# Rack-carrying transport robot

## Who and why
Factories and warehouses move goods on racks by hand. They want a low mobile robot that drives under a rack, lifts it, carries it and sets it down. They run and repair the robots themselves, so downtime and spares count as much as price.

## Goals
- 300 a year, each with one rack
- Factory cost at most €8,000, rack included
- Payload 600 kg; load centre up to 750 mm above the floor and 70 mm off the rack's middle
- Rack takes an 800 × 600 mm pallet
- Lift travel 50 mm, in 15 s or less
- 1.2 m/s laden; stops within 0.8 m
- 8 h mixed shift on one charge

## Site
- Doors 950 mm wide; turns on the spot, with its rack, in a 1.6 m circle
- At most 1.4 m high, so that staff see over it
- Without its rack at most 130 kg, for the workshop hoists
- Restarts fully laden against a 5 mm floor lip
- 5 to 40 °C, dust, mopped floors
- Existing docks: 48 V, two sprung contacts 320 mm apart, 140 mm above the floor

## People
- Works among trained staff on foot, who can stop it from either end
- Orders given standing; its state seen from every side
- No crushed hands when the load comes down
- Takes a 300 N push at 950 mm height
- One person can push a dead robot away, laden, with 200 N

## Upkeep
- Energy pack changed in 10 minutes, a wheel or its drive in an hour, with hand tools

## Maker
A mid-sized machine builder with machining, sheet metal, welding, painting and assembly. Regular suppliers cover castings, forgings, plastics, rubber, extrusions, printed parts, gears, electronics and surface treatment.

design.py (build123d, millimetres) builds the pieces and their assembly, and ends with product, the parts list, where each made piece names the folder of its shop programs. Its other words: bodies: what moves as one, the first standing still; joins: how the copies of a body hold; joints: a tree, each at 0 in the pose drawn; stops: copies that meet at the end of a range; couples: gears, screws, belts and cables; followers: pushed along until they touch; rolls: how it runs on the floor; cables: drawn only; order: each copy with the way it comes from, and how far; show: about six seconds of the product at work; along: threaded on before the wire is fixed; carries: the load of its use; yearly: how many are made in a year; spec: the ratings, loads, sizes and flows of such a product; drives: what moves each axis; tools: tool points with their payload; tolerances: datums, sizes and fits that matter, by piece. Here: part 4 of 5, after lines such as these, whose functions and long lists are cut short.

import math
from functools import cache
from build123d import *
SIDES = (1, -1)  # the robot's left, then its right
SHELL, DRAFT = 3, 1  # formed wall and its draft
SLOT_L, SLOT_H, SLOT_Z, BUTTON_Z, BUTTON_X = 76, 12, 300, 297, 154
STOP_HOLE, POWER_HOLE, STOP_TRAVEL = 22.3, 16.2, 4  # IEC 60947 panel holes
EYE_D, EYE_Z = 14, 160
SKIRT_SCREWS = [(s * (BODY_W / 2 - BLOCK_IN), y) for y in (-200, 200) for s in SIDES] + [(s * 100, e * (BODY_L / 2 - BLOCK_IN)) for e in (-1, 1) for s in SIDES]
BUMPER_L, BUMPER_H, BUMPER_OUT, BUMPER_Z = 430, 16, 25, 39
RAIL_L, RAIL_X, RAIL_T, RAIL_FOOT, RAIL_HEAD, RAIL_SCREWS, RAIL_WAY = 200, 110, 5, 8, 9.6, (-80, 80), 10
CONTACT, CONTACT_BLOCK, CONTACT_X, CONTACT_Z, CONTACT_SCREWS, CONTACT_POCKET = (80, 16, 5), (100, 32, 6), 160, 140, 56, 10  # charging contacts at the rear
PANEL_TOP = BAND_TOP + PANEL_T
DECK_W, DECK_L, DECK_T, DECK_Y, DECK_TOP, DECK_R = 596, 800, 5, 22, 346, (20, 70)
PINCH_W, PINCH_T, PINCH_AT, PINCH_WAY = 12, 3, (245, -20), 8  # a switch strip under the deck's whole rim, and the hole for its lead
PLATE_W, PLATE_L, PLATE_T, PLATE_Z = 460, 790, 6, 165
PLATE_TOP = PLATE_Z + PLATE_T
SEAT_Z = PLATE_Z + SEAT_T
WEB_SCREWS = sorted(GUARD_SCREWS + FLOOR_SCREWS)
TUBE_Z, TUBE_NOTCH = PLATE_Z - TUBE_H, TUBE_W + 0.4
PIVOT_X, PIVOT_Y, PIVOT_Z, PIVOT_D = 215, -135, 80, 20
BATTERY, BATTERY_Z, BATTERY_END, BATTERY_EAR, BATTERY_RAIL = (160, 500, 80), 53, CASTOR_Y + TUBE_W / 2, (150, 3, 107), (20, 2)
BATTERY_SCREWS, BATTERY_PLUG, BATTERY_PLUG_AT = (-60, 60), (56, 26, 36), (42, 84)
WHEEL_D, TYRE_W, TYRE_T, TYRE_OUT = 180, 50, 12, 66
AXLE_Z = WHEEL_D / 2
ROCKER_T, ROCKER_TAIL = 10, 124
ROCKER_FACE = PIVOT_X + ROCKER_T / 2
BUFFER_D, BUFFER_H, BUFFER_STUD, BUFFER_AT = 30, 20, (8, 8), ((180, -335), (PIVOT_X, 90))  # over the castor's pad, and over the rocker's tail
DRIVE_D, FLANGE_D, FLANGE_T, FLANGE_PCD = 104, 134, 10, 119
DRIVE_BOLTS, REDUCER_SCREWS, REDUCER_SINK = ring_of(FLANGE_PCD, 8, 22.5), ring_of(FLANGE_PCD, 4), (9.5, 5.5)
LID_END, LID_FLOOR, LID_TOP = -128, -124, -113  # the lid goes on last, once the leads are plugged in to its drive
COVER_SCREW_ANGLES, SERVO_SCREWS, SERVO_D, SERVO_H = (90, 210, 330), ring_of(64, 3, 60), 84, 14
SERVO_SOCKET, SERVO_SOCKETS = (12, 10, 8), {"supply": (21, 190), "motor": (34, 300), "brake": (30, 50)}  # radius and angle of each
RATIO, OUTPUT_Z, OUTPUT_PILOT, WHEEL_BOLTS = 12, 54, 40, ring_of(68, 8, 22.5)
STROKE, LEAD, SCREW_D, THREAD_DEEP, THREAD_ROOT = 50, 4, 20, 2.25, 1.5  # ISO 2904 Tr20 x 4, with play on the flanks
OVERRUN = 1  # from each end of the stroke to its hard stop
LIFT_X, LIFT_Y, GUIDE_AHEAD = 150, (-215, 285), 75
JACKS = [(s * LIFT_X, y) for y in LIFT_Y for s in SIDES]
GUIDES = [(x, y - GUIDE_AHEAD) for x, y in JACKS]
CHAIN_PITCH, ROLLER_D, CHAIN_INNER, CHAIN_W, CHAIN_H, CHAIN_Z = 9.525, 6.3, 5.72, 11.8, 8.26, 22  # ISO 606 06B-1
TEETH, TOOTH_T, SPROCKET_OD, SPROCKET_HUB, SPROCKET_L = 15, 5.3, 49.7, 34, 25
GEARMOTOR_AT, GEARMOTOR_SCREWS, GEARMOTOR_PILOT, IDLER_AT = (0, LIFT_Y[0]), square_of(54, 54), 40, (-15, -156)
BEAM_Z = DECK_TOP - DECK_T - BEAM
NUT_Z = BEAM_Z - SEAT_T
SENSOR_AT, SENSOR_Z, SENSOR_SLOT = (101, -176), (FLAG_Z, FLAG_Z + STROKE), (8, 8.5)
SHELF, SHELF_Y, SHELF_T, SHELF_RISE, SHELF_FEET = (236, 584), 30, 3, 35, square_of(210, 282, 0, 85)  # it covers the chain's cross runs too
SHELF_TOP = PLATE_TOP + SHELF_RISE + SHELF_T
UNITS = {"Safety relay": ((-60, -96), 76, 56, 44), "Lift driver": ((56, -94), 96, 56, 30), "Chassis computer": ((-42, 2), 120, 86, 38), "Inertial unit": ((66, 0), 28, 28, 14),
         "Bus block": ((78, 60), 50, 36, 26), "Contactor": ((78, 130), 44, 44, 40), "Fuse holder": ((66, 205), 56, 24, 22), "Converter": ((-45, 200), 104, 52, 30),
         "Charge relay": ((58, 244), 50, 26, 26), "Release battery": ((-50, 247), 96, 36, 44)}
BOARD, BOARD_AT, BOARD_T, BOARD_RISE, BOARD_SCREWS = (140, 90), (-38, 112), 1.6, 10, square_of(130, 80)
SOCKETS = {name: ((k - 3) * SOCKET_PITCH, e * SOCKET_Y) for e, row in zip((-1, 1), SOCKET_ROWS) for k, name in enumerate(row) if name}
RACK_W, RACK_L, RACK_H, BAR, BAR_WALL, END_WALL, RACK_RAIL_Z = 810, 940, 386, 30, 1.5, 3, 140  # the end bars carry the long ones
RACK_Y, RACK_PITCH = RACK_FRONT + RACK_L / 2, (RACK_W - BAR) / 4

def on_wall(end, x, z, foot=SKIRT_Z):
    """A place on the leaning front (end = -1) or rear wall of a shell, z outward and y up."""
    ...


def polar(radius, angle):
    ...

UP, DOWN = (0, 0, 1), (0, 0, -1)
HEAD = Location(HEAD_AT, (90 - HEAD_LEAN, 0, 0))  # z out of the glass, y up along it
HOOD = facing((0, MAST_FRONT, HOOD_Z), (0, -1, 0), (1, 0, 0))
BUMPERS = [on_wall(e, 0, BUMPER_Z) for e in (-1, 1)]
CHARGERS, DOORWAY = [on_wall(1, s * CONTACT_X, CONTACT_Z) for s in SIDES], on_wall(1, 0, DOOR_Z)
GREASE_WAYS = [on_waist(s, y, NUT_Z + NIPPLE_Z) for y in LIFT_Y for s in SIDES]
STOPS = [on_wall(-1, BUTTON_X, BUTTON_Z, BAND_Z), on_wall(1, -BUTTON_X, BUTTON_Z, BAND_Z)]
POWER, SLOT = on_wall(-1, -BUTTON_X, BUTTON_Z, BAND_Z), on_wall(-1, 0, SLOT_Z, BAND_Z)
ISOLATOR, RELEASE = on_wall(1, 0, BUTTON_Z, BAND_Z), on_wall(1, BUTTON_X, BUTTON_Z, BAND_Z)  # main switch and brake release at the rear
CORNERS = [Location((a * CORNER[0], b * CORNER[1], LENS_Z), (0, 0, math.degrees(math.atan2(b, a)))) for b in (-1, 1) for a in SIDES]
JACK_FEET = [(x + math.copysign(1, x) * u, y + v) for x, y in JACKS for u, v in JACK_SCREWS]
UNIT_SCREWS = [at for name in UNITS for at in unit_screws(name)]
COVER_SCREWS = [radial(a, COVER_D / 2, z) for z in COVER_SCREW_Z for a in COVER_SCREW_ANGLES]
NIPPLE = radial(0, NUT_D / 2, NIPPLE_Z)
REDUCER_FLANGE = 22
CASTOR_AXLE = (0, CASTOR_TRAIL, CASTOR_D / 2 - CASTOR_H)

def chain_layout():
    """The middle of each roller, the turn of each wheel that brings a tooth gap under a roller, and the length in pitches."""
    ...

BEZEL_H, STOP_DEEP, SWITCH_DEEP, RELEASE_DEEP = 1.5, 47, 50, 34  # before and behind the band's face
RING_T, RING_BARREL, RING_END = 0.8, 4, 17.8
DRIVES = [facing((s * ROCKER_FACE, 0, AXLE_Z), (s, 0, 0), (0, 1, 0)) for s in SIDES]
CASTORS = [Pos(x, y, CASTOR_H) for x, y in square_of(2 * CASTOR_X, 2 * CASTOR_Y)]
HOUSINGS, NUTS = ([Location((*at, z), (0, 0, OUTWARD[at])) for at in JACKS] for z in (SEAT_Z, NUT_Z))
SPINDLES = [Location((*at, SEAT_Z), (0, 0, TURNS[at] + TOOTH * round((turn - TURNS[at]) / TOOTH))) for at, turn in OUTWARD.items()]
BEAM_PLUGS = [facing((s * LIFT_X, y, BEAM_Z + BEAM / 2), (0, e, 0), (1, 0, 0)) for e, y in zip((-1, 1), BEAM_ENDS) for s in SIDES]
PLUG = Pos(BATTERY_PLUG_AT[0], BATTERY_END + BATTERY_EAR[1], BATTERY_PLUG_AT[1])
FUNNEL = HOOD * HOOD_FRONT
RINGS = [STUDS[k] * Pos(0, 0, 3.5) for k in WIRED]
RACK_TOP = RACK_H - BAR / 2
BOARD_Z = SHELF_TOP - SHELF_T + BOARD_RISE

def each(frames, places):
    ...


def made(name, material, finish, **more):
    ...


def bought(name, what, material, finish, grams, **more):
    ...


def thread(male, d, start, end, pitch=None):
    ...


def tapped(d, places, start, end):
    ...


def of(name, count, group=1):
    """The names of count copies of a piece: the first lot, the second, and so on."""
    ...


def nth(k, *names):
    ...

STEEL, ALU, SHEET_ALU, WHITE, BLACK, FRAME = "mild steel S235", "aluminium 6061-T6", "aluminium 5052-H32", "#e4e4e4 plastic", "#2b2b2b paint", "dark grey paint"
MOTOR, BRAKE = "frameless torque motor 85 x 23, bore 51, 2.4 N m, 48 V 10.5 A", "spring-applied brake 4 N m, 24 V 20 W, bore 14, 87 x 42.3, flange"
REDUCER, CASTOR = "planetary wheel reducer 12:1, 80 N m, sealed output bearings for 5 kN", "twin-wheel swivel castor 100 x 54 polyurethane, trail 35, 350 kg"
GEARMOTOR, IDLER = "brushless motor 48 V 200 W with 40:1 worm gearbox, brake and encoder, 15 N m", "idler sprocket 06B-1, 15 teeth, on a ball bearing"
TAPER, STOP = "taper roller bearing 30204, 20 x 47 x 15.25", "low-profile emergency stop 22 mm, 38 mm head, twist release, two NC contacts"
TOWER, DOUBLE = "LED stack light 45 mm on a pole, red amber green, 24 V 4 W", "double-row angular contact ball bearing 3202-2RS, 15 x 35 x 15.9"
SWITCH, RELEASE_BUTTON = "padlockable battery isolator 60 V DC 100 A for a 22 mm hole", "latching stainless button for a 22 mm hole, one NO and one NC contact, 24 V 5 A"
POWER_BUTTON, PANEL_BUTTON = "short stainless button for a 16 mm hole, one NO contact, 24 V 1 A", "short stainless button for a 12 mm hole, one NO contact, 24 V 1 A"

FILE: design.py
STANDARD = {"Pillar screw": "ISO4762 M6x16", "Castor screw": "ISO4762 M8x16", "Keeper screw": "ISO4762 M4x6", "Brake screw": "ISO4762 M4x50", "Reducer screw": "ISO4762 M5x14", "Drive bolt": "ISO4762 M6x30",
            "Cover screw": "ISO7380 M3x8", "Servo screw": "ISO7380 M3x10", "Wheel bolt": "ISO7380 M6x16", "Cap screw": "ISO7380 M3x8", "Jack screw": "ISO4762 M5x14",
            "Lock nut": "ISO7040 M12", "Set screw": "ISO4026 M5x5", "Gearmotor screw": "ISO7380 M6x16", "Tensioner screw": "ISO4762 M5x16", "Idler bolt": "ISO10642 M10x45",
            "Tensioner washer": "ISO7089 M5", "Idler nut": "ISO7040 M10", "Slide screw": "ISO4762 M4x20", "Web nut": "CLINCH M5", "Tray nut": "CLINCH M4", "Stack light nut": "CLINCH M4",
            "Post screw": "ISO4762 M10x20", "Stop screw": "ISO10642 M6x16", "Nut screw": "ISO4762 M5x16", "Deck screw": "ISO10642 M6x20", "Bracket screw": "ISO7380 M5x8",
            "Sensor nut": "ISO4035 M8x1", "Tray screw": "ISO7380 M4x8", "Unit screw": "ISO7380 M4x8", "Board standoff": "STANDOFF M3x10", "Board screw": "ISO7380 M3x6",
            "Floor screw": "ISO7380 M5x8", "Battery screw": "ISO4762 M6x20", "Door screw": "ISO7380 M4x12", "Insert": "INSERT M4x8", "Skirt screw": "ISO7380 M4x10",
            "Rail screw": "ISO7380 M4x8", "Contact screw": "ISO10642 M5x25", "Contact nut": "ISO4035 M5", "Contact washer": "ISO7089 M5", "Contact lock nut": "ISO7040 M5",
            "Scanner screw": "ISO7380 M3x16", "Panel screw": "ISO7380 M6x16", "Band tray screw": "ISO7380 M4x12",
            "Band screw": "ISO7380 M4x16", "Stack light screw": "ISO7380 M4x12", "Mast screw": "ISO4762 M6x25", "Foot bolt": "ISO4762 M8x16", "Hood screw": "TAPPING 2.9x9.5",
            "Camera screw": "TAPPING 2.2x6.5", "Head bolt": "ISO7380 M5x12", "Head standoff": "STANDOFF M3x8", "Computer screw": "ISO7380 M3x6", "Head screw": "TAPPING 2.9x9.5",
            "Cable gland": "GLAND M16", "Encoder magnet": "MAGNET 6x2.5", "Motor bearing inner ring": "BEARING 6002", "Motor bearing outer ring": "BEARING 6002"}
BRIGHT = ("Band screw", "Stack light screw", "Deck screw", "Door screw")  # the heads that show

pieces = {name: {"bought": size, **({"finish": "stainless steel"} if name in BRIGHT else {})} for name, size in STANDARD.items()}
for entry in [
    *[made(name, STEEL, FRAME) for name in ("Jack gusset", "Cross tube", "Pivot lug", "Castor pad", "Mast post", "Post cap", "Rocker boss", "Lift beam", "Lift tie", "Sensor flag", "Seat pad", "Battery rail")],
    *[made(name, "structural steel S355", FRAME) for name in ("Chassis plate", "Chassis web", "Rocker", "Mast foot")],
    *[made(name, STEEL, "zinc steel") for name in ("Tensioner", "Sensor bracket", "Head plate")],
    *[made(name, ALU, "aluminium") for name in ("Stator housing", "Bearing shield", "Wheel rim", "Jack housing", "Pillar", "Magnet holder")],
    *[made(name, ALU, "black anodised aluminium") for name in ("Drive cover", "Drive lid")], made("Wheel cap", SHEET_ALU, BLACK), made("Battery door", SHEET_ALU, "#e4e4e4 paint"),
    made("Pivot pin", "steel C45", "blackened steel"), made("Rotor shaft", "steel C45", "steel"), made("Guide post", "steel C45", "chrome"), made("Stop washer", "free-cutting steel 11SMnPb30", "zinc steel"),
    made("Lift screw", "steel C45", "steel"), made("Lift nut", "phosphor bronze", "bronze"), made("Guide bush", "phosphor bronze", "bronze"),
    made("Deck", ALU, "#3a3a3a paint"), made("Top panel", SHEET_ALU, BLACK), *[made(name, SHEET_ALU, "aluminium") for name in ("Floor plate", "Rocker guard", "Electronics tray")],
    *[made(name, "ABS", WHITE) for name in ("Lower shell", "Band tray", "Band", "Shell block", "Band post", "Head back", "Head bezel", "Camera hood")],
    made("Camera bezel", "PA12", "#2b2b2b plastic"), made("Mast cove", "PA12", WHITE), made("Corner lens", "acrylic", "#f0f0f0 plastic"), made("Light strip", "acrylic", "#b4e8ff plastic"),
    made("Bumper rail", "aluminium 6063-T6", "aluminium"), made("Mast", "aluminium 6063-T6", "#e4e4e4 paint"),
    *[made(name, "acetal (POM)", "black plastic") for name in ("Contact block", "Chain slide")], made("Charging contact", "copper", "nickel"), made("IO board", "FR4", "green"),
    *[made(name, STEEL, BLACK) for name in ("Rack side bar", "Rack long bar", "Rack cross bar", "Rack leg", "Rack foot")], made("Rack end bar", "structural steel S355", BLACK),

    bought("Bump stop", "rubber buffer 30 x 20, steel faced, with M8 stud, 210 N/mm", "rubber NR", "black rubber", 38, threads=[thread(True, BUFFER_STUD[0], (0, 0, 0), (0, 0, -BUFFER_STUD[1]))]),
    bought("Pivot shim", "shim ring 20 x 28 x 1, steel, DIN 988", "steel strip, cold rolled", "steel", 2.4),
    bought("Pivot bush", "flanged composite bush 20 x 23 x 16.5, flange 30", "mild steel strip with sintered bronze and PTFE lining", "tin-plated steel", 16),
    bought("Circlip", "shaft circlip DIN 471 20 x 1.2, groove 19 x 1.3", "spring steel", "blackened spring steel", 1.3),
    bought("Castor plate", CASTOR, "steel", "zinc steel", 520), bought("Castor fork", CASTOR, "steel", "zinc steel", 560), bought("Castor wheels", CASTOR, "polyurethane on nylon", "dark grey plastic", 460),
    bought("Motor stator", MOTOR, "laminated silicon steel and copper", "copper", 461), bought("Motor rotor", MOTOR, "steel ring with neodymium magnets", "nickel", 191),
    bought("Brake body", BRAKE, "mild steel S235", "zinc steel", 1083), bought("Brake rotor", BRAKE, "steel hub, aluminium disc with linings", "black linings", 80),
    bought("Rotor key", "parallel key DIN6885 A 5 x 5 x 16, steel C45", "steel C45", "bright steel", 2.9),
    bought("Sprocket key", "parallel key DIN6885 A 6 x 6 x 20, steel C45", "steel C45", "bright steel", 5.3),
    bought("Reducer case", REDUCER, "steel and aluminium", "steel", 1350, threads=tapped(6, DRIVE_BOLTS, FLANGE_T, REDUCER_FLANGE) + tapped(5, REDUCER_SCREWS, FLANGE_T, REDUCER_FLANGE)),
    bought("Reducer sun", REDUCER, "steel", "steel", 55), bought("Reducer output", REDUCER, "steel", "steel", 750, threads=tapped(6, WHEEL_BOLTS, OUTPUT_Z, OUTPUT_Z - 13)),
    bought("Servo drive", "round servo drive 48 V, 12 A, 30 A peak, CAN, 17-bit encoder, 24 V brake output with economiser and forced release", "aluminium and FR4", "green", 140, threads=tapped(3, SERVO_SCREWS, 0, 7)),
    bought("Tyre", "press-on polyurethane tyre 180 x 50 on a steel band, 85 Shore A, 400 kg", "polyurethane on steel", "#303030 plastic", 650),
    bought("Taper bearing outer ring", TAPER, "bearing steel 100Cr6", "ground steel", 40), bought("Taper bearing inner ring", TAPER, "bearing steel 100Cr6", "ground steel", 80),
    bought("Jack bearing outer ring", DOUBLE, "bearing steel 100Cr6", "ground steel", 48), bought("Jack bearing inner ring", DOUBLE, "bearing steel 100Cr6", "ground steel", 18),
    bought("Jack seal", "rotary shaft seal 30 x 47 x 7, type A, nbr", "rubber NBR", "black rubber", 16),
    bought("Grease nipple", "grease nipple M6, DIN 71412 A, straight", "zinc steel", "zinc steel", 3.1, threads=[thread(True, 6, (0, 0, -5.5), (0, 0, 0))]),
    bought("Grease plug", "hole plug 16 mm, flat head 20, panel 0.8 to 3.2", "pa66", WHITE, 0.95), bought("Beam plug", "tube end plug for tube 60 x 60 x 2-3", "polyethylene", "black plastic", 19),
    bought("Wiper strip", "self-adhesive rubber lip 10 x 3, off the roll", "rubber EPDM", "black rubber", 90),
    bought("Ear washer", "large washer ISO 7093 6.4 x 18 x 1.6", "steel", "zinc steel", 2.8), bought("Band tray washer", "large washer ISO 7093 4.3 x 12 x 1", "steel", "zinc steel", 0.8),
    bought("Sprocket", "sprocket 06B-1, 15 teeth, bore 20, keyway 6", "steel C45", "steel", 140, threads=[thread(False, 5, (SPROCKET_HUB / 2, 0, SPROCKET_L / 2), (12.8, 0, SPROCKET_L / 2))]),
    bought("Idler", IDLER, "steel C45", "steel", 60), bought("Idler hub", IDLER, "steel", "steel", 55),
    bought("Chain", f"roller chain 06B-1, simplex, {round(chain_layout()[2])} pitches", "steel", "grey steel", 750),
    bought("Gearmotor case", GEARMOTOR, "aluminium and steel", "black paint", 2900, threads=tapped(6, GEARMOTOR_SCREWS, 0, -14)), bought("Gearmotor shaft", GEARMOTOR, "steel C45", "steel", 290),
    bought("Rivet nut", "blind rivet nut M6, countersunk head, sheet 1.5-4, steel", "steel", "zinc steel", 4, set=True, threads=tapped(6, [(0, 0)], -6, -13)),
    bought("Ring terminal", "uninsulated long-barrel cable lug for M5, 1.5 mm2", "copper, tinned", "tin", 0.9),
    bought("Charge relay", "charging relay 48 V with 15 A fuse and blocking diode; it closes only on the dock's voltage", "PA6 V0", "black plastic", 60),
    bought("Pinch strip", "self-adhesive ribbon switch 12 x 3, made up as a frame 596 x 800, 8k2, 24 V", "PVC", "#2b2b2b plastic", 130),
    bought("Post washer", "hardened clamping washer DIN 6340 10.5 x 28 x 4", "steel", "black steel", 16),
    bought("Lift sensor", "inductive sensor M8 x 1, 3 mm, 24 V, antivalent (one NO and one NC output)", "nickel brass", "nickel", 12, threads=[thread(True, 8, (0, 0, 12), (0, 0, -18), 1)]),
    *[bought(name, f"hexagon standoff M{d} x 35, male-female, brass", "brass", "nickel", grams, threads=[thread(True, d, (0, 0, 0), (0, 0, -6)), thread(False, d, (0, 0, SHELF_RISE), (0, 0, SHELF_RISE - 9))])
      for name, d, grams in (("Tray standoff", 4, 12), ("Scanner standoff", 3, 7.5))],
    bought("Safety relay", "configurable safety relay 24 V: 14 inputs for stop buttons, 8k2 edges, scanner fields, wheel speed, reset and hold-to-run; three 6 A contacts, a status contact", "PA6", "yellow plastic", 240),
    bought("Lift driver", "brushless motor driver 48 V, 8 A, 16 A peak, CAN, 24 V brake output, two monitored limit inputs, a current limit for each direction", "aluminium", "black anodised aluminium", 200),
    bought("Chassis computer", "fanless navigation computer 24 V 18 W, 4 cores, 4 GB, CAN, Ethernet, USB, 4G and Wi-Fi", "aluminium", "dark grey paint", 450),
    bought("Inertial unit", "six-axis inertial sensor 5 V, USB", "aluminium", "red paint", 22), bought("Bus block", "distribution block 80 A with three 15 A blade fuses, and terminals for 24 V and CAN", "PA6 V0 and brass", "grey plastic", 90),
    bought("Contactor", "DC contactor 48 V 100 A, two forced contacts, 24 V coil, with precharge relay and resistor", "PBT-GF30 V0", "black plastic", 220), bought("Fuse holder", "MIDI fuse 60 A 58 V in its holder", "PA6-GF30 V0", "black plastic", 45),
    bought("Converter", "DC-DC converter 48 V to 24 V, 200 W, common ground, with 5 A input fuse and an enable input that is pulled low", "aluminium", "aluminium", 280),
    bought("Main switch", SWITCH, "pa6", "yellow plastic", 14, threads=[thread(True, 22, (0, 0, -13), (0, 0, -0.5), 1.5)]), bought("Main switch knob", SWITCH, "pa6", "#c8282d plastic", 10),
    bought("Main switch nut", SWITCH, "pa6", "grey plastic", 4, threads=[thread(False, 22, (0, 0, -SHELL - 6), (0, 0, -SHELL), 1.5)]), bought("Main switch contacts", "contact block of the isolator, one pole, 60 V DC 100 A", "pa6", "black plastic", 110),
    bought("Release button", RELEASE_BUTTON, "stainless steel 304", "stainless steel", 35, threads=[thread(True, 22, (0, 0, 0), (0, 0, -12), 1)]),
    bought("Release button nut", RELEASE_BUTTON, "nickel brass", "nickel", 4, threads=[thread(False, 22, (0, 0, 0), (0, 0, 3), 1)]),
    bought("Release battery", "standby lithium pack 24 V 2 Ah, with its charger, protection board, thermistor and 4 A fuse", "PC-ABS V0", "black plastic", 340),
    bought("Battery", "lithium battery pack 48 V 40 Ah, 80 A peak, with protection board and thermistor", "aluminium case", "#23508c paint", 10500),
    bought("Battery plug", "keyed latching battery plug 60 V 80 A, two poles and two charging pins", "PA6 V0 and copper", "grey plastic", 70),
    bought("Bumper", "rubber safety edge 16 x 25 x 430 with a press-on foot, 8k2, lead with M8 plug", "rubber EPDM", "#383838 rubber", 150),
    bought("Colour camera", "wide-angle USB camera 1280 x 720, 5 V 1 W", "ABS", "black plastic", 15), bought("Obstacle camera", "stereo depth camera, USB, 5 V 2 W", "ABS", "black plastic", 35),
    bought("Depth camera", "time-of-flight depth camera, USB, 5 V 2 W", "ABS", "#505050 plastic", 20), bought("Scanner", "laser scanner 360 degrees, 40 m, 24 V 3 W, Ethernet, two switching outputs for its guard fields", "PC", "#303030 plastic", 140),
    bought("Corner LED strip", "LED strip 24 V 1 W, RGB, self-adhesive", "silicone", "white plastic", 4), bought("Mast LED strip", "LED strip 24 V 5 W, blue, self-adhesive", "silicone", "white plastic", 22),
    bought("Stop button body", STOP, "pa6", "light grey plastic", 14, threads=[thread(True, 22, (0, 0, -13), (0, 0, -0.5), 1.5)]), bought("Stop button head", STOP, "pa6", "#c8282d plastic", 14),
    bought("Stop button nut", STOP, "pa6", "grey plastic", 4, threads=[thread(False, 22, (0, 0, -SHELL - 6), (0, 0, -SHELL), 1.5)]), bought("Stop button contacts", STOP, "pa6", "grey plastic", 28),
    bought("Power button", POWER_BUTTON, "stainless steel 304", "stainless steel", 11, threads=[thread(True, 16, (0, 0, 0), (0, 0, -12), 1)]),
    bought("Power button nut", POWER_BUTTON, "nickel brass", "nickel", 2.5, threads=[thread(False, 16, (0, 0, 0), (0, 0, 3), 1)]),
    bought("Panel button", PANEL_BUTTON, "stainless steel 304", "stainless steel", 6, threads=[thread(True, 12, (0, 0, 0), (0, 0, -12), 0.75)]),
    bought("Panel button nut", PANEL_BUTTON, "nickel brass", "nickel", 1.1, threads=[thread(False, 12, (0, 0, 0), (0, 0, 3), 0.75)]),
    bought("Cable bush", "nylon snap bush for a 16 mm hole in a 3 mm wall", "PA6", "black plastic", 1), bought("Antenna", "adhesive antenna for 4G and Wi-Fi", "FR4", "black plastic", 6),
    *[bought(f"Stack light {name}", TOWER, "PC", finish, grams) for name, finish, grams in (
        ("pole", "#262a30 plastic", 90), ("base", "#e0e2ea plastic", 70), ("green", "#48b83c plastic", 40), ("amber", "#c8b028 plastic", 40), ("red", "#b8323c plastic", 40), ("cap", WHITE, 12))],
    bought("Touchscreen", "10.1 inch touch display 1280 x 800 with cover glass, 5 V 4 W", "glass", "#3c3c3c plastic", 480),
    bought("Screen computer", "single-board computer 24 V 10 W, 4 cores, 2 GB, with audio amplifier", "FR4", "green", 80), bought("Speaker", "loudspeaker 52 mm, 8 ohm, 15 W", "steel", "black paint", 95),
]:
    pieces |= entry


def swing(height, arm):
    """The angle at which a rocker's face, at that height, meets the far edge of a buffer that stands arm from the pivot."""
    room, edge = PLATE_Z - BUFFER_H - PIVOT_Z, abs(arm) + BUFFER_D / 2
    return round(math.copysign(math.degrees(math.acos((height - PIVOT_Z) / math.hypot(room, edge)) - math.atan2(edge, room)), arm), 2)


# A 20 mm threshold asks 4.7 degrees under the drive wheels and 2.4 the other way under a castor. Steel stays clear until a buffer is squeezed by 5 mm, at 1 kN.
ROCKER_SWING = [swing(height, y - PIVOT_Y) for height, (_, y) in zip((TUBE_Z, ROCKER_TAIL), BUFFER_AT)]
TURN_PER_MM = -360 / LEAD
TRAVEL = (-OVERRUN, STROKE + OVERRUN)  # between the hard stops; the sensors end the working stroke
RACK = [*of("Rack side bar", 2), *of("Rack end bar", 2), *of("Rack long bar", 5), *of("Rack cross bar", 8), *of("Rack leg", 4), *of("Rack foot", 4)]
TOWER_PARTS = [f"Stack light {name}-1" for name in ("pole", "base", "green", "amber", "red", "cap")]
bodies = {"frame": ["Chassis plate-1"], "rack": RACK,
          "deck": ["Deck-1", *of("Deck screw", 8), *of("Lift beam", 2), *of("Lift tie", 2), *of("Lift nut", 4), *of("Guide bush", 4), *of("Nut screw", 16), *of("Rivet nut", 8), "Sensor flag-1",
                   *of("Seat pad", 4), *of("Beam plug", 4), *of("Grease nipple", 4)],
          "lift motor": ["Gearmotor shaft-1", *nth(5, "Sprocket", "Sprocket key", "Set screw")], "idler": ["Idler-1"], "main switch": ["Main switch knob-1"]}
joints = [{"name": "lift", "type": "slide", "on": "frame", "moves": "deck", "at": [*GUIDES[0], BEAM_Z], "axis": UP, "range": list(TRAVEL)},
          {"name": "lift motor", "type": "hinge", "on": "frame", "moves": "lift motor", "at": [*GEARMOTOR_AT, PLATE_Z], "axis": UP, "range": sorted(end * TURN_PER_MM for end in TRAVEL)},
          {"name": "idler", "type": "hinge", "on": "frame", "moves": "idler", "at": [*IDLER_AT, SEAT_Z + CHAIN_Z], "axis": UP},
          {"name": "main switch", "type": "hinge", "on": "frame", "moves": "main switch", "at": list(ISOLATOR.position), "axis": list(Plane(ISOLATOR).z_dir), "range": [0, 90],
           "holds_by": nth(1, "Main switch", "Main switch knob")},
          # The rack has no guide and is no part of the frame: it stands on the floor until the deck reaches it, and then rides by its weight
          {"name": "rack", "type": "slide", "on": "frame", "moves": "rack", "at": [0, RACK_Y, RACK_TOP], "axis": UP, "range": [0, TRAVEL[1] - (RACK_H - BAR - DECK_TOP)], "loose": True}]
stops = [{"joint": "lift", "at": end, "between": ["Guide bush-1", stop]} for end, stop in zip(TRAVEL, ("Guide post-1", "Stop washer-1"))]
couples = [*[{"follows": f"screw {k}", "drive": "lift motor", "between": [f"Sprocket-{k}", "Sprocket-5"], "belt": "Chain-1", "ratio": 1} for k in (1, 2, 3, 4)],
           {"follows": "idler", "drive": "lift motor", "between": ["Idler-1", "Sprocket-5"], "belt": "Chain-1", "crossed": True},
           {"follows": "lift", "drive": "screw 1", "ratio": 1 / TURN_PER_MM, "between": nth(1, "Lift nut", "Lift screw")}]
# 15 N m at the gearbox, less the chain's loss, gives 7.8 kN through greased threads of 35 % efficiency; load, rack and deck weigh 6.2 kN.
drives = [{"joint": "lift motor", "by": ["Gearmotor case-1", "Gearmotor shaft-1"], "rated": 15, "peak": 30, "speed": 450, "brake": True}]

# Welds are MIG; those on the rack's top are ground flush.
joins = [[a, b, "weld"] for a, b in [
    *[("Chassis plate-1", name) for name in (*of("Chassis web", 2), *of("Cross tube", 2), "Mast post-1")], ("Post cap-1", "Mast post-1"),
    *[("Cross tube-1", lug) for lug in of("Pivot lug", 4)], *[("Cross tube-2", pad) for pad in of("Castor pad", 2, 2)], *[(tube, web) for tube in of("Cross tube", 2) for web in of("Chassis web", 2)],
    *[(f"Jack gusset-{k}", other) for k in (1, 2, 3, 4) for other in ("Chassis plate-1", f"Chassis web-{2 - k % 2}")],
    *[(tie, beam) for tie in of("Lift tie", 2) for beam in of("Lift beam", 2)], ("Sensor flag-1", "Lift beam-1"),
    *zip(of("Seat pad", 4), 2 * of("Lift beam", 2)), *zip(of("Battery rail", 2), of("Chassis web", 2)),
    *[(end, bar) for end in of("Rack end bar", 2) for bar in (*of("Rack side bar", 2), *of("Rack long bar", 3))],
    *[(f"Rack cross bar-{4 * row + k + 1}", bar) for row in (0, 1) for k in range(4) for bar in ["Rack side bar-2", *of("Rack long bar", 3), "Rack side bar-1"][k:k + 2]],
    *[(f"Rack leg-{k}", other) for k in (1, 2, 3, 4) for other in (f"Rack foot-{k}", f"Rack side bar-{2 - k % 2}", f"Rack long bar-{5 - k % 2}")]]]
# ABS is cemented to ABS. Cameras, speaker, screen, antennas and strips sit on adhesive tape.
# Every screw in metal that has no lock nut gets medium threadlocker, which isn't listed
joins += [[a, b, "glue"] for a, b in [
    ("Pinch strip-1", "Top panel-1"), ("Wiper strip-1", "Top panel-1"),
    *[(block, "Lower shell-1") for block in (*of("Shell block", 10), "Colour camera-1")], *[(part, "Band-1") for part in (*of("Band post", 8), *of("Corner lens", 4), "Obstacle camera-1")],
    *zip(of("Corner LED strip", 4), of("Corner lens", 4)), *[(antenna, "Band tray-1") for antenna in of("Antenna", 2)], ("Mast cove-1", "Mast-1"),
    *[(strip, "Mast-1") for strip in (*of("Light strip", 2), *of("Mast LED strip", 2))], ("Camera bezel-1", "Camera hood-1"), ("Touchscreen-1", "Head bezel-1"), ("Speaker-1", "Head back-1")]]
# The inserts are melted in, and nuts and standoffs clinched
joins += [[a, b, "press"] for a, b in [
    *zip(of("Insert", 26), of("Shell block", 10) + 2 * of("Band post", 8)), *zip(of("Beam plug", 4), 2 * of("Lift beam", 2)),
    *[(part, "Electronics tray-1") for part in (*of("Board standoff", 4), *of("Tray nut", len(UNIT_SCREWS)))],
    *[(post, "Head plate-1") for post in of("Head standoff", 4)], *[(nut, "Top panel-1") for nut in of("Stack light nut", 3)],
    *[(nut, f"Chassis web-{k}") for k in (1, 2) for nut in of("Web nut", len(WEB_SCREWS), k)]]]
joins += [[nut, f"Lift beam-{1 + k % 2}", "stake"] for k, nut in enumerate(of("Rivet nut", 8))] + [[nut, "Cross tube-2", "stake"] for nut in of("Rivet nut", 2, 5)]
# The stack light's sections lock with a twist
joins += [*[[plug, "Lower shell-1", "snap"] for plug in of("Grease plug", 4)], *[[f"Bumper-{k}", rail, "snap"] for k in (1, 2) for rail in of("Bumper rail", 2, k)],
          ["Battery plug-1", "Battery-1", "snap"], ["Main switch contacts-1", "Main switch-1", "snap"], ["Cable bush-1", "Mast-1", "snap"], *[[a, b, "snap"] for a, b in zip(TOWER_PARTS, TOWER_PARTS[1:])],
          *[[*nth(k, "Circlip", "Pivot pin"), "snap"] for k in (1, 2)]]

for k, place in enumerate(STOPS, 1):
    bodies[f"stop {k}"] = [f"Stop button head-{k}"]
    joints.append({"name": f"stop {k}", "type": "slide", "on": "frame", "moves": f"stop {k}", "at": list(place.position), "axis": list(-Plane(place).z_dir), "range": [0, STOP_TRAVEL],
                   "holds_by": nth(k, "Stop button body", "Stop button head")})

for k, at in enumerate(JACKS, 1):
    bodies[f"screw {k}"] = nth(k, "Lift screw", "Taper bearing inner ring", "Jack bearing inner ring", "Lock nut", "Sprocket", "Sprocket key", "Set screw")
    joints.append({"name": f"screw {k}", "type": "hinge", "on": "frame", "moves": f"screw {k}", "at": [*at, SEAT_Z], "axis": UP})
    joins += [[*nth(k, a, b), "press"] for a, b in (("Taper bearing outer ring", "Jack housing"), ("Jack bearing outer ring", "Jack housing"), ("Taper bearing inner ring", "Lift screw"),
                                                            ("Jack seal", "Jack housing"))]

for k, (s, side) in enumerate(zip(SIDES, ("left", "right")), 1):
    rocker, wheel, rotor = f"{side} rocker", f"{side} wheel", f"{side} rotor"
    bodies[rocker] = [*nth(k, "Rocker", "Rocker boss", "Castor pad", "Castor plate", "Stator housing", "Motor stator", "Bearing shield", "Brake body", "Reducer case", "Drive cover", "Drive lid", "Servo drive", "Cable gland"),
                      *[copy for name, count in (("Pivot bush", 2), ("Castor screw", 4), ("Motor bearing outer ring", 2), ("Brake screw", 3), ("Reducer screw", 4), ("Drive bolt", 8), ("Cover screw", 6), ("Servo screw", 3))
                        for copy in of(name, count, k)]]
    bodies[wheel] = [*nth(k, "Reducer output", "Wheel rim", "Tyre", "Wheel cap"), *of("Wheel bolt", 8, k), *of("Cap screw", 8, k)]
    bodies[rotor] = [*nth(k, "Rotor shaft", "Motor rotor", "Magnet holder", "Encoder magnet", "Brake rotor", "Reducer sun"), *of("Motor bearing inner ring", 2, k), *of("Rotor key", 2, k)]
    # A rocker rests on its two wheels, and only an uneven floor turns it
    joints += [{"name": rocker, "type": "hinge", "on": "frame", "moves": rocker, "at": [s * PIVOT_X, PIVOT_Y, PIVOT_Z], "axis": [1, 0, 0], "range": ROCKER_SWING, "holds_by": "load"},
               {"name": wheel, "type": "hinge", "on": rocker, "moves": wheel, "at": [s * (ROCKER_FACE + TYRE_OUT - TYRE_W / 2), 0, AXLE_Z], "axis": [1, 0, 0]},
               {"name": rotor, "type": "hinge", "on": rocker, "moves": rotor, "at": [s * ROCKER_FACE, 0, AXLE_Z], "axis": [1, 0, 0]}]
    stops += [{"joint": rocker, "at": at, "between": [part, buffer]} for at, part, buffer in zip(ROCKER_SWING, nth(k, "Castor pad", "Rocker"), of("Bump stop", 2, k))]
    couples.append({"follows": rotor, "drive": wheel, "ratio": RATIO, "between": nth(k, "Reducer sun", "Reducer output"), "unit": True})
    drives.append({"joint": wheel, "by": nth(k, "Motor stator", "Motor rotor"), "rated": 27, "peak": 76, "speed": 764, "brake": True})
    joins += [[f"Rocker-{k}", part, "weld"] for part in nth(k, "Rocker boss", "Castor pad")]
    joins += [[*nth(k, a, b), "glue"] for a, b in (("Motor stator", "Stator housing"), ("Motor rotor", "Rotor shaft"), ("Magnet holder", "Rotor shaft"), ("Encoder magnet", "Magnet holder"))]
    joins += [[f"Motor bearing outer ring-{2 * k}", f"Bearing shield-{k}", "glue"]]
    joins += [[a, b, "press"] for a, b in [nth(k, "Tyre", "Wheel rim"), *[(bush, f"Rocker boss-{k}") for bush in of("Pivot bush", 2, k)], *[(ring, f"Rotor shaft-{k}") for ring in of("Motor bearing inner ring", 2, k)],
                                           (f"Motor bearing outer ring-{2 * k - 1}", f"Stator housing-{k}")]]

for k, (place, carrier) in enumerate(zip(CASTORS, ("left rocker", "right rocker", "frame", "frame")), 1):
    bodies |= {f"castor {k}": [f"Castor fork-{k}"], f"castor wheel {k}": [f"Castor wheels-{k}"]}
    joints += [{"name": f"castor {k}", "type": "hinge", "on": carrier, "moves": f"castor {k}", "at": list(place.position), "axis": UP},
               {"name": f"castor wheel {k}", "type": "hinge", "on": f"castor {k}", "moves": f"castor wheel {k}", "at": list((place * Pos(CASTOR_AXLE)).position), "axis": [1, 0, 0]}]


def put(names, way=None, travel=40, **more):
    return {"put": [names] if isinstance(names, str) else list(names), **({"from": [round(v, 5) for v in way], "travel": travel} if way else {}), **more}


def group(name, steps, way, travel, **more):
    """Steps that build something aside, and the step that brings it in."""
    return [{"group": name, "steps": steps}, put("@" + name, way, travel, **more)]


def normal(place, sign=1):
    return tuple(sign * v for v in Plane(place).z_dir)


def screw_in(names, places, travel=20):
    return [put(name, normal(place), travel) for name, place in zip(names, places)]


def rocker_steps(k):
    """One wheel drive is built on the bench, bolted to its rocker, and the rocker pinned in from below. The pin draws inward, so shell and floor can stay on."""
    drive, (out, inward), rear = DRIVES[k - 1], [(s * SIDES[k - 1], 0, 0) for s in SIDES], (0, 1, 0)
    rings = [nth(n, "Motor bearing outer ring", "Motor bearing inner ring") for n in (2 * k - 1, 2 * k)]
    motor = [put(f"Stator housing-{k}"), put(rings[0], out, 60), put(f"Motor stator-{k}", out, 60),
             *group(f"rotor {k}", [put(f"Rotor shaft-{k}"), put(f"Motor rotor-{k}", inward, 100), put(f"Magnet holder-{k}", inward, 10), put(f"Encoder magnet-{k}", inward, 10)], out, 130),
             *group(f"shield {k}", [put(f"Bearing shield-{k}"), put(rings[1], inward, 20)], out, 50), put(of("Rotor key", 2, k), rear, 12),
             put(nth(k, "Reducer case", "Reducer sun", "Reducer output"), out), put(of("Reducer screw", 4, k), inward, 70),
             put(nth(k, "Brake body", "Brake rotor"), inward, 60), put(of("Brake screw", 3, k), inward, 60)]
    steps = [put(f"Rocker-{k}"), put(f"Rocker boss-{k}", out), put(f"Castor pad-{k}", DOWN), *[put(bush, way, 25) for bush, way in zip(of("Pivot bush", 2, k), (out, inward))],
             *group(f"motor {k}", motor, out, 120), put(of("Drive bolt", 8, k), inward, 100),
             *group(f"cover {k}", [put(f"Drive cover-{k}"), put(f"Cable gland-{k}", rear, 15)], inward, 80),
             *group(f"lid {k}", [put(f"Drive lid-{k}"), put(f"Servo drive-{k}", out, 20), put(of("Servo screw", 3, k), inward, 15)], inward, 40),
             *screw_in(of("Cover screw", 6, k), each([drive], COVER_SCREWS), 12),
             *group(f"wheel {k}", [put(f"Wheel rim-{k}"), put(f"Tyre-{k}", out, 60)], out, 60), put(of("Wheel bolt", 8, k), out, 25), put(f"Wheel cap-{k}", out, 10), put(of("Cap screw", 8, k), out, 15),
             put(nth(k, "Castor plate", "Castor fork", "Castor wheels"), DOWN), put(of("Castor screw", 4, k), DOWN, 120)]
    shims = of("Pivot shim", 4, k)
    return [put(f"Keeper screw-{k}", inward, 10), *group(f"rocker {k}", steps, DOWN, 200), put(shims[:2], DOWN), put(f"Pivot pin-{k}", inward, 75), *[put(ring, out, 12) for ring in (*shims[2:], f"Circlip-{k}")]]


def sprocket_steps(k):
    way = tuple(Plane(SPINDLES[k - 1]).x_dir)
    return [put(f"Sprocket key-{k}", way, 10), put(f"Sprocket-{k}", UP, 160), put(f"Set screw-{k}", way, 8)]


def jack_steps(k):
    """A jack is screwed into its nut until its flange lies on a gauge block, the same for all four."""
    return group(f"jack {k}", [put(f"Jack housing-{k}"), put(nth(k, "Taper bearing outer ring", "Taper bearing inner ring"), UP, 30), put(f"Jack seal-{k}", UP, 15),
                               put(nth(k, "Jack bearing outer ring", "Jack bearing inner ring"), DOWN, 20), put(f"Lift screw-{k}", UP, 70), put(f"Lock nut-{k}", DOWN, 25), *sprocket_steps(k)],
                 DOWN, 96, lead=LEAD, at=[*JACKS[k - 1], NUT_Z])


def block_steps(k, way):
    return group(f"block {k}", [put(f"Shell block-{k}"), put(f"Insert-{k}", way, 12)], DOWN if k <= len(SKIRT_SCREWS) else normal(DOORWAY, -1), 30)


def switch_steps(place, front, *parts):
    """What holds a switch from behind comes up from below, so that it clears the band's posts."""
    return [put(front, normal(place), 40), *[put(name, path=[[round(back * v, 3) for v in normal(place, -1)], [0, 0, -60]]) for name, back in parts]]


GLASS_WAY, HOOD_WAY, REAR_WAY, INWARD = normal(HEAD), normal(HOOD), normal(DOORWAY), normal(DOORWAY, -1)
lift_steps = [put(of("Lift tie", 2)), put("Lift beam-1", (1, 0, 0)), put("Lift beam-2", (-1, 0, 0)), put(of("Seat pad", 4), DOWN), put("Sensor flag-1", (-1, 0, 0), 15), put(of("Rivet nut", 8), UP, 20),
              *screw_in(of("Beam plug", 4), BEAM_PLUGS), put([*of("Lift nut", 4), *of("Guide bush", 4)], DOWN), put(of("Nut screw", 16), DOWN), *screw_in(of("Grease nipple", 4), each(NUTS, [NIPPLE]), 10),
              *[step for k in (1, 2, 3, 4) for step in jack_steps(k)]]
skirt_steps = [put("Lower shell-1"), *[step for k in range(1, 11) for step in block_steps(k, DOWN if k <= len(SKIRT_SCREWS) else REAR_WAY)],
               put("Colour camera-1", normal(BUMPERS[0], -1), 20), put(of("Contact block", 2), REAR_WAY, 15),
               *[step for k in (1, 2) for step in group(f"contact {k}", [put(f"Charging contact-{k}"), put(of("Contact screw", 2, k), REAR_WAY, 30), put(of("Contact nut", 2, k), INWARD, 25)], REAR_WAY, 30)],
               *[put(names, INWARD, 15) for names in (of("Contact washer", 4), of("Contact nut", 4, 2), of("Ring terminal", 2), of("Contact lock nut", 4))],
               *[step for k, place in enumerate(BUMPERS, 1) for step in (put(of("Bumper rail", 2, k), normal(place), 12), put(of("Rail screw", 4, k), normal(place, -1), 15), put(f"Bumper-{k}", normal(place), 12))]]
band_steps = [put("Band-1"), *[step for k in range(1, 9) for step in group(f"post {k}", [put(f"Band post-{k}"), put(f"Insert-{10 + k}", UP, 12), put(f"Insert-{18 + k}", DOWN, 12)], DOWN, 70)],
              *[step for k, place in enumerate(CORNERS, 1) for step in group(f"light {k}", [put(f"Corner lens-{k}"), put(f"Corner LED strip-{k}", tuple(-Plane(place).x_dir), 10)], tuple(Plane(place).x_dir), 30)],
              *[step for k, place in enumerate(STOPS, 1) for step in switch_steps(place, nth(k, "Stop button body", "Stop button head"), (f"Stop button nut-{k}", 12), (f"Stop button contacts-{k}", 4))],
              *switch_steps(ISOLATOR, nth(1, "Main switch", "Main switch knob"), ("Main switch nut-1", 12), ("Main switch contacts-1", 8)),
              *switch_steps(POWER, "Power button-1", ("Power button nut-1", 15)), *switch_steps(RELEASE, "Release button-1", ("Release button nut-1", RELEASE_DEEP)), put("Obstacle camera-1", normal(SLOT, -1), 15),
              *group("band tray", [put("Band tray-1"), put(of("Antenna", 2), UP, 30)], DOWN, 30), put(of("Band tray washer", 8), DOWN, 10), put(of("Band tray screw", 8), DOWN, 20)]
mast_steps = [put("Mast-1"), put("Mast foot-1", DOWN, 20), put(of("Mast screw", 4), DOWN, 30),
              *[put(f"{name}-{k}", (s, 0, 0), 15) for k, s in enumerate(SIDES, 1) for name in ("Mast LED strip", "Light strip")],
              put("Cable bush-1", HOOD_WAY, 15), *group("camera", [put("Camera hood-1"), *group("funnel", [put("Camera bezel-1"), put("Depth camera-1", normal(FUNNEL, -1), 15), put(of("Camera screw", 2), normal(FUNNEL, -1), 20)], HOOD_WAY, 40)], HOOD_WAY, 60),
              put(of("Hood screw", 2), normal(HOOD, -1), 45), put("Head back-1", GLASS_WAY, 30),
              *group("head plate", [put("Head plate-1"), put(of("Head standoff", 4), normal(HEAD, -1), 15), put("Screen computer-1", GLASS_WAY, 15), put(of("Computer screw", 4), GLASS_WAY, 15)], GLASS_WAY, 50),
              put(of("Head bolt", 4), GLASS_WAY, 50), put("Speaker-1", GLASS_WAY, 50),
              *group("screen", [put("Head bezel-1"), put("Touchscreen-1", GLASS_WAY, 15)], GLASS_WAY, 30), put(of("Head screw", 4), normal(HEAD, -1), 40)]
tray_steps = [put("Electronics tray-1"), put(of("Board standoff", 4), DOWN, 15), put(of("Tray nut", len(UNIT_SCREWS)), DOWN, 10), put([f"{name}-1" for name in UNITS], UP, 70), put(of("Unit screw", 2 * len(UNITS)), UP, 70),
              put("IO board-1", UP, 60), put(of("Board screw", 4), UP, 60)]
rack_steps = [put(of("Rack long bar", 3)), put(of("Rack cross bar", 8), UP), put("Rack side bar-1", (1, 0, 0)), put("Rack side bar-2", (-1, 0, 0)), put("Rack end bar-1", (0, -1, 0)), put("Rack end bar-2", (0, 1, 0)),
              put(of("Rack leg", 4), DOWN), put("Rack long bar-4", (1, 0, 0)), put("Rack long bar-5", (-1, 0, 0)), put(of("Rack foot", 4), DOWN)]
order = [put("Chassis plate-1"), put(of("Cross tube", 2), DOWN, 50),
         *[step for k, s in enumerate(SIDES, 1) for step in group(f"web {k}", [put(f"Chassis web-{k}"), put(f"Battery rail-{k}", (-s, 0, 0)), put(of("Web nut", len(WEB_SCREWS), k), UP, 10)], DOWN, 140)],
         *[put(f"Jack gusset-{k}", (SIDES[1 - k % 2], 0, 0), 150) for k in (1, 2, 3, 4)],
         put(of("Pivot lug", 4), DOWN), put(of("Castor pad", 2, 2), DOWN), put("Mast post-1", UP), put("Post cap-1", UP), put(of("Rivet nut", 2, 5), (0, 1, 0), 20),
         put(of("Bump stop", 4), DOWN, 20), put(of("Pillar", 6), UP), put(of("Pillar screw", 6), DOWN), put(of("Guide post", 4), UP), put(of("Post washer", 4), DOWN), put(of("Post screw", 4), DOWN),
         put(["Gearmotor case-1", "Gearmotor shaft-1"], DOWN, 150), put(of("Gearmotor screw", 4), UP), *sprocket_steps(5),
         *group("tensioner", [put("Tensioner-1"), put("Idler bolt-1", DOWN, 50), put(["Idler hub-1", "Idler-1"], UP), put("Idler nut-1", UP, 20)], UP, 50),
         put(of("Tensioner washer", 2), UP), put(of("Tensioner screw", 2), UP), put(of("Chain slide", 2), UP), put(of("Slide screw", 4), UP), put(of("Tray standoff", 4), UP), put(of("Scanner standoff", 8), UP),
         *group("lift", lift_steps, UP, 220), put(of("Jack screw", len(JACK_FEET)), DOWN, 20), put(of("Stop washer", 4), UP, 20), put(of("Stop screw", 4), UP, 25),
         # The chain is laid round the levelled jacks open, on the nearest tooth of each (0.13 mm of height at most), and closed with its connecting link
         put("Chain-1", in_place="wound"),
         *group("sensors", [put("Sensor bracket-1"), *[step for k in (1, 2) for step in group(f"sensor {k}", [put(f"Lift sensor-{k}"), put(f"Sensor nut-{k + 2}", (-1, 0, 0), 25)], (-1, 0, 0), 25)],
                            put(of("Sensor nut", 2), (1, 0, 0), 20)], UP, 180), put(of("Bracket screw", 2), UP),
         {"group": "tray", "steps": tray_steps}, put("@tray", path=[[0, 0, 13], [0, 680, 0]]), put(of("Tray screw", 4), UP, 80),
         put("Floor plate-1", DOWN, 60), put(of("Floor screw", 8), DOWN, 15), *rocker_steps(1), *rocker_steps(2),
         *[step for k in (3, 4) for step in (put(nth(k, "Castor plate", "Castor fork", "Castor wheels"), DOWN), put(of("Castor screw", 4, k), DOWN, 120))],
         put(of("Rocker guard", 2), DOWN, 40), put(of("Floor screw", 4, 3), DOWN, 15),
         *group("skirt", skirt_steps, UP, 330), put(of("Skirt screw", 8), DOWN, 15), put(of("Scanner", 2), UP, 80), put(of("Scanner screw", 8), UP, 60), *screw_in(of("Grease plug", 4), GREASE_WAYS, 12),
         *group("band", band_steps, UP, 110), *group("mast", mast_steps, UP, 60), put(of("Foot bolt", 4), UP), put("Mast cove-1", (0, -1, 0), 30),
         {"group": "top panel", "steps": [put("Top panel-1"), put(of("Stack light nut", 3), DOWN, 10), put(TOWER_PARTS, UP), put(of("Stack light screw", 3), UP, 15),
                                          put(of("Panel button", 2), UP, 20), put(of("Panel button nut", 2), DOWN, 20), put(nth(1, "Pinch strip", "Wiper strip"), UP, 10)]},
         put("@top panel", path=[[0, 0, 30], [0, 120, 0]]), put(of("Panel screw", 6), UP, 20), put(of("Band screw", 8), UP, 50), put("Deck-1", UP, 20), put(of("Deck screw", 8), UP, 20),
         put("Battery-1", (0, 1, 0), BATTERY[1] + 80), put(of("Ear washer", 2), (0, 1, 0), 80), put(of("Battery screw", 2), (0, 1, 0), 90), put("Battery plug-1", (0, 1, 0), 90),
         put("Battery door-1", REAR_WAY, 20), put(of("Door screw", 2), REAR_WAY, 20),
         *group("rack", rack_steps, (0, 1, 0), 900)]


def cable(d, colour, *corners, body="frame", riding=99):
    """A cable along straight runs with round bends. Its first points, riding in number, are on body, and the rest on the frame."""
    corners = [Vector(corner) for corner in corners]
    ways = [(b - a).normalized() for a, b in zip(corners, corners[1:])]
    room = [(b - a).length * (0.98 if k in (0, len(ways) - 1) else 0.49) for k, (a, b) in enumerate(zip(corners, corners[1:]))]
    points = [(corners[0], ways[0])]
    for k, corner in enumerate(corners[1:-1]):
        back = min(4 * d * math.tan(math.radians(ways[k].get_angle(ways[k + 1]) / 2)), *room[k:k + 2])
        points += [(corner - ways[k] * back, ways[k]), (corner + ways[k + 1] * back, ways[k + 1])]
    points.append((corners[-1], ways[-1]))
    return {"d": d, "finish": f"{colour} rubber", "through": [[body if k < riding else "frame", [round(v, 2) for v in at], [round(v, 3) for v in way]] for k, (at, way) in enumerate(points)]}


def terminal(name, along=0, across=0):
    (x, y), height = UNITS[name][0], UNITS[name][3]
    return (x + along, y + across, SHELF_TOP + height)


def plug(name, along=0):
    return (BOARD_AT[0] + SOCKETS[name][0] + along, BOARD_AT[1] + SOCKETS[name][1], BOARD_Z + BOARD_T)


def on(place, *point):
    return tuple((place * Pos(*point)).position)


def down_to(end, z):
    """The last two corners of a cable that comes at height z and drops to its terminal."""
    return (*end[:2], z), end


def arch(d, colour, start, end, z):
    return cable(d, colour, start, (*start[:2], z), *down_to(end, z))


def lane(x, y, z, end):
    """From (x, y) along the robot at height z, past the mast's post or under the rear tie, and on to a terminal."""
    return (x, y, z), (x, LIFT_Y[y > 0] - 40 + 25 * (y > 0), z), *down_to(end, z)


def riser(x, y, z, end, run=PLATE_TOP + 13):
    """The same for a cable that comes in along the chassis plate."""
    return (x, y, run), *lane(x, y, z, end)


def coil(drive, *turns):
    """Corners at (radius, angle, z) about a drive's axis."""
    return [on(drive, *polar(r, angle), z) for r, angle, z in turns]


def to_socket(name, way, out=0):
    """The last two corners of a lead that comes round in that way to a socket of the servo drive."""
    (r, angle), z = SERVO_SOCKETS[name], LID_FLOOR + SERVO_H + SERVO_SOCKET[2] / 2
    return [(math.hypot(r + out, back), angle - way * math.degrees(math.atan2(back, r + out)), z) for back in (SERVO_SOCKET[1], SERVO_SOCKET[1] / 2)]


# Supply rails
#   48 V, 60 A: battery and its plug, fuse, main switch, contactor with precharge, bus block; the return goes from the bus block to the battery (10 mm2).
#       The bus block has a 15 A fuse for each drive (1.5 mm2 thin-wall cores, 20 A for seconds at peak torque).
#       The dock charges the battery at 9 A: rear contacts, charge relay with its 15 A fuse, the pack's protection board. Off the dock the contacts are dead.
#   24 V, 8 A: converter, fed ahead of the contactor, so that computers, sensors and lights stay on in a stop. The IO board fuses and shares it out.
#       The power button pulls the converter's enable input low, and the IO board then holds it. At the next press the computers shut down and the board lets go.
#   24 V standby, 4 A: release battery, kept charged from the bus block.
#   5 V: from the USB ports of the two computers. 3.3 V: on the IO board.
#   A shift takes 200 W, or 1600 of the pack's 1920 Wh in 8 h: 92 W for the 24 V rail with the brakes held at half voltage, 171 W while laden and 40 W while empty
#       for two fifths of the time each, and 24 W for starts and lifts.
# Drives
#   Wheel motors, 10.5 A and 30 A peak on three leads of 1.5 mm2: a servo drive in each lid, on a hybrid cable (48 V, 24 V, brake, release, CAN, speed) from the bus block.
#       The drive feeds the brake, and reads the magnet on the rotor shaft.
#   Lift motor, 5 A and 16 A peak, with its brake and encoder: lift driver, one hybrid cable (3 x 1.5 mm2 and three pairs).
#       The driver feeds and reads both lift sensors itself, and stops if a sensor's two outputs agree. It lowers with 10 N m at most: 1.3 kN on a jack's lower bearing.
# Stop circuit
#   The safety relay has an input each for the two stop buttons, the two safety edges, the pinch strip, the guard fields of each scanner, each wheel's speed and the IO board's run line.
#       One contact holds the contactor's coil, one the brakes' 24 V, which close without software, and one enables the lift driver; the status contact tells the IO board.
#   From 1.2 m/s the laden robot stops in 0.6 m, and the guard fields reach 0.8 m. Where they are cut back, under a rack or at the dock, the relay trips over 0.2 m/s.
#   After a trip nothing restarts until the first panel button, the reset, is pressed. While the second is held, the robot may creep away from a pressed edge, and the deck may rise.
#   The release button at the rear feeds both wheel brakes from the release battery, whatever else is off or flat, and its NC contact keeps the contactor open.
#       The robot is then pushed with 20 N empty and 140 N laden.
# Sensors and lights
#   Scanners, cameras, inertial unit and antennas: chassis computer. Power button, stack light and light strips: IO board, on CAN.
#       The board gives the lit corners the stack light's colour.
#   Head: 24 V from the IO board and Ethernet from the chassis computer; its computer feeds screen and speaker. There is no fan.
# Leads are tied in looms to the mast post and the tray, and pass under the lift's ties; cable ties and most plugs aren't drawn
PLATE_RUN, RELAY = PLATE_TOP + 13, "Safety relay"
cables = [
    # With its plug drawn, the battery's leads swing aside and leave its way free.
    *[cable(d, colour, on(PLUG, BATTERY_PLUG[0] / 2, 21, dz), on(PLUG, x - BATTERY_PLUG_AT[0], 21, dz), on(PLUG, x - BATTERY_PLUG_AT[0], 21, 188 - BATTERY_PLUG_AT[1]), (x - 14, 335, 188),
            (x - 14, 335, z), *down_to(end, z))
      for d, colour, dz, x, z, end in ((6, "grey", 10, 102, 262, terminal("Charge relay", 16)), (7, "red", 0, 112, 270, terminal("Fuse holder", 18)), (7, "black", -10, 122, 274, terminal("Bus block", 7)))],
    *[cable(7, "red", on(ISOLATOR, -x, 0, -SWITCH_DEEP), on(ISOLATOR, -x, 0, -SWITCH_DEEP - 24), (x, 325, z), *down_to(end, z))
      for x, z, end in ((16, 264, terminal("Fuse holder", -18)), (-4, 274, terminal("Contactor", -14)))],
    arch(7, "red", terminal("Contactor", 8), terminal("Bus block", -1), 284),
    arch(4, "red", terminal("Contactor", -7), terminal("Converter", 40), 262), arch(4, "black", terminal("Bus block", -13, 3), terminal("Converter", 32), 256),
    arch(8, "orange", terminal("Bus block", -8), terminal("Lift driver", 38), 266), arch(5, "grey", terminal("Converter", -38), plug("Supply"), 258),
    arch(2, "grey", terminal("Converter", -28), plug("Enable"), 248), arch(4, "red", terminal("Release battery", 38), terminal("Bus block", -17, 3), 292),
    arch(3, "grey", terminal(RELAY, 26, 3), terminal("Contactor", 0), 298), arch(3, "grey", terminal(RELAY, 6, 3), plug("Relay"), 290), arch(3, "red", terminal(RELAY, 16, 3), plug("Brakes"), 286),
    arch(5, "yellow", terminal(RELAY, 21, 3), terminal("Bus block", -14, -3), 304), arch(3, "yellow", terminal(RELAY, 31, 3), terminal("Lift driver", -38), 266),
    arch(4, "grey", terminal("Chassis computer", 50), plug("Computer"), 260), arch(3, "purple", terminal("Bus block", -19, -3), plug("Bus"), 246),
    arch(3, "black", terminal("Inertial unit"), terminal("Chassis computer", 55), 257),
    cable(9, "orange", (28, -368, PLATE_Z - 6), (28, -368, 188), (72, -326, 188), (72, -326, 252), (30, -170, 268), *down_to(terminal("Lift driver", -20), 268)),
    *[cable(3, "grey", (SENSOR_AT[0] - 22, SENSOR_AT[1], z), (x, SENSOR_AT[1], z), *down_to(terminal("Lift driver", x - 56), z)) for x, z in zip((66, 56), SENSOR_Z)],
    *[cable(3, colour, on(ring, RING_END, 0, RING_BARREL / 2), on(ring, PLATE_RUN - CONTACT_Z, 0, RING_BARREL / 2), (s * 150, 372, PLATE_RUN - 6), (x + 40 * s, 345, PLATE_RUN - 6), (x, 328, PLATE_RUN - 6), (x, 328, 250),
            *down_to(terminal("Charge relay", along), 250)) for colour, ring, s, x, along in zip(("black", "red"), RINGS, SIDES, (62, 44), (4, -12))],
    cable(2, "black", (DECK_W / 2 - PINCH_W, PINCH_AT[1], PANEL_TOP + PINCH_T / 2), (*PINCH_AT, PANEL_TOP + PINCH_T / 2), (*PINCH_AT, 276), (100, PINCH_AT[1], 276), *down_to(terminal(RELAY, 31, -3), 276)),
    cable(3, "black", on(on_wall(-1, 0, EYE_Z), 0, 0, -SHELL - 11), (0, -415, EYE_Z), (-30, -410, PLATE_RUN), *riser(-58, -335, 260, terminal("Chassis computer", 26))),
    cable(3, "black", on(SLOT, -25, 0, -SHELL - 13), (-25, -418, SLOT_Z), *lane(-64, -365, 276, terminal("Chassis computer", -8))),
    cable(3, "yellow", on(STOPS[0], 0, 0, -STOP_DEEP), (BUTTON_X, -378, BUTTON_Z), *lane(98, -355, 277, terminal(RELAY, 25, -3))),
    cable(3, "yellow", on(STOPS[1], 0, 0, -STOP_DEEP), (-BUTTON_X, 380, BUTTON_Z), *lane(-104, 358, 277, terminal(RELAY, -30, 3))),
    cable(4, "red", on(RELEASE, 3, 0, -RELEASE_DEEP), (BUTTON_X - 3, 385, BUTTON_Z), (-28, 355, BUTTON_Z), (-28, 320, 268), *down_to(terminal("Release battery", 22), 268)),
    cable(3, "yellow", on(RELEASE, -3, 0, -RELEASE_DEEP), (BUTTON_X + 3, 378, BUTTON_Z), *lane(76, 340, 277, terminal(RELAY, 11, 3))),
    cable(3, "yellow", on(BUMPERS[0], 0, 0, RAIL_T), (0, -414, BUMPER_Z), (-72, -410, BUMPER_Z), (-72, -410, PLATE_RUN), *riser(-72, -335, 265, terminal(RELAY, -12, -3))),
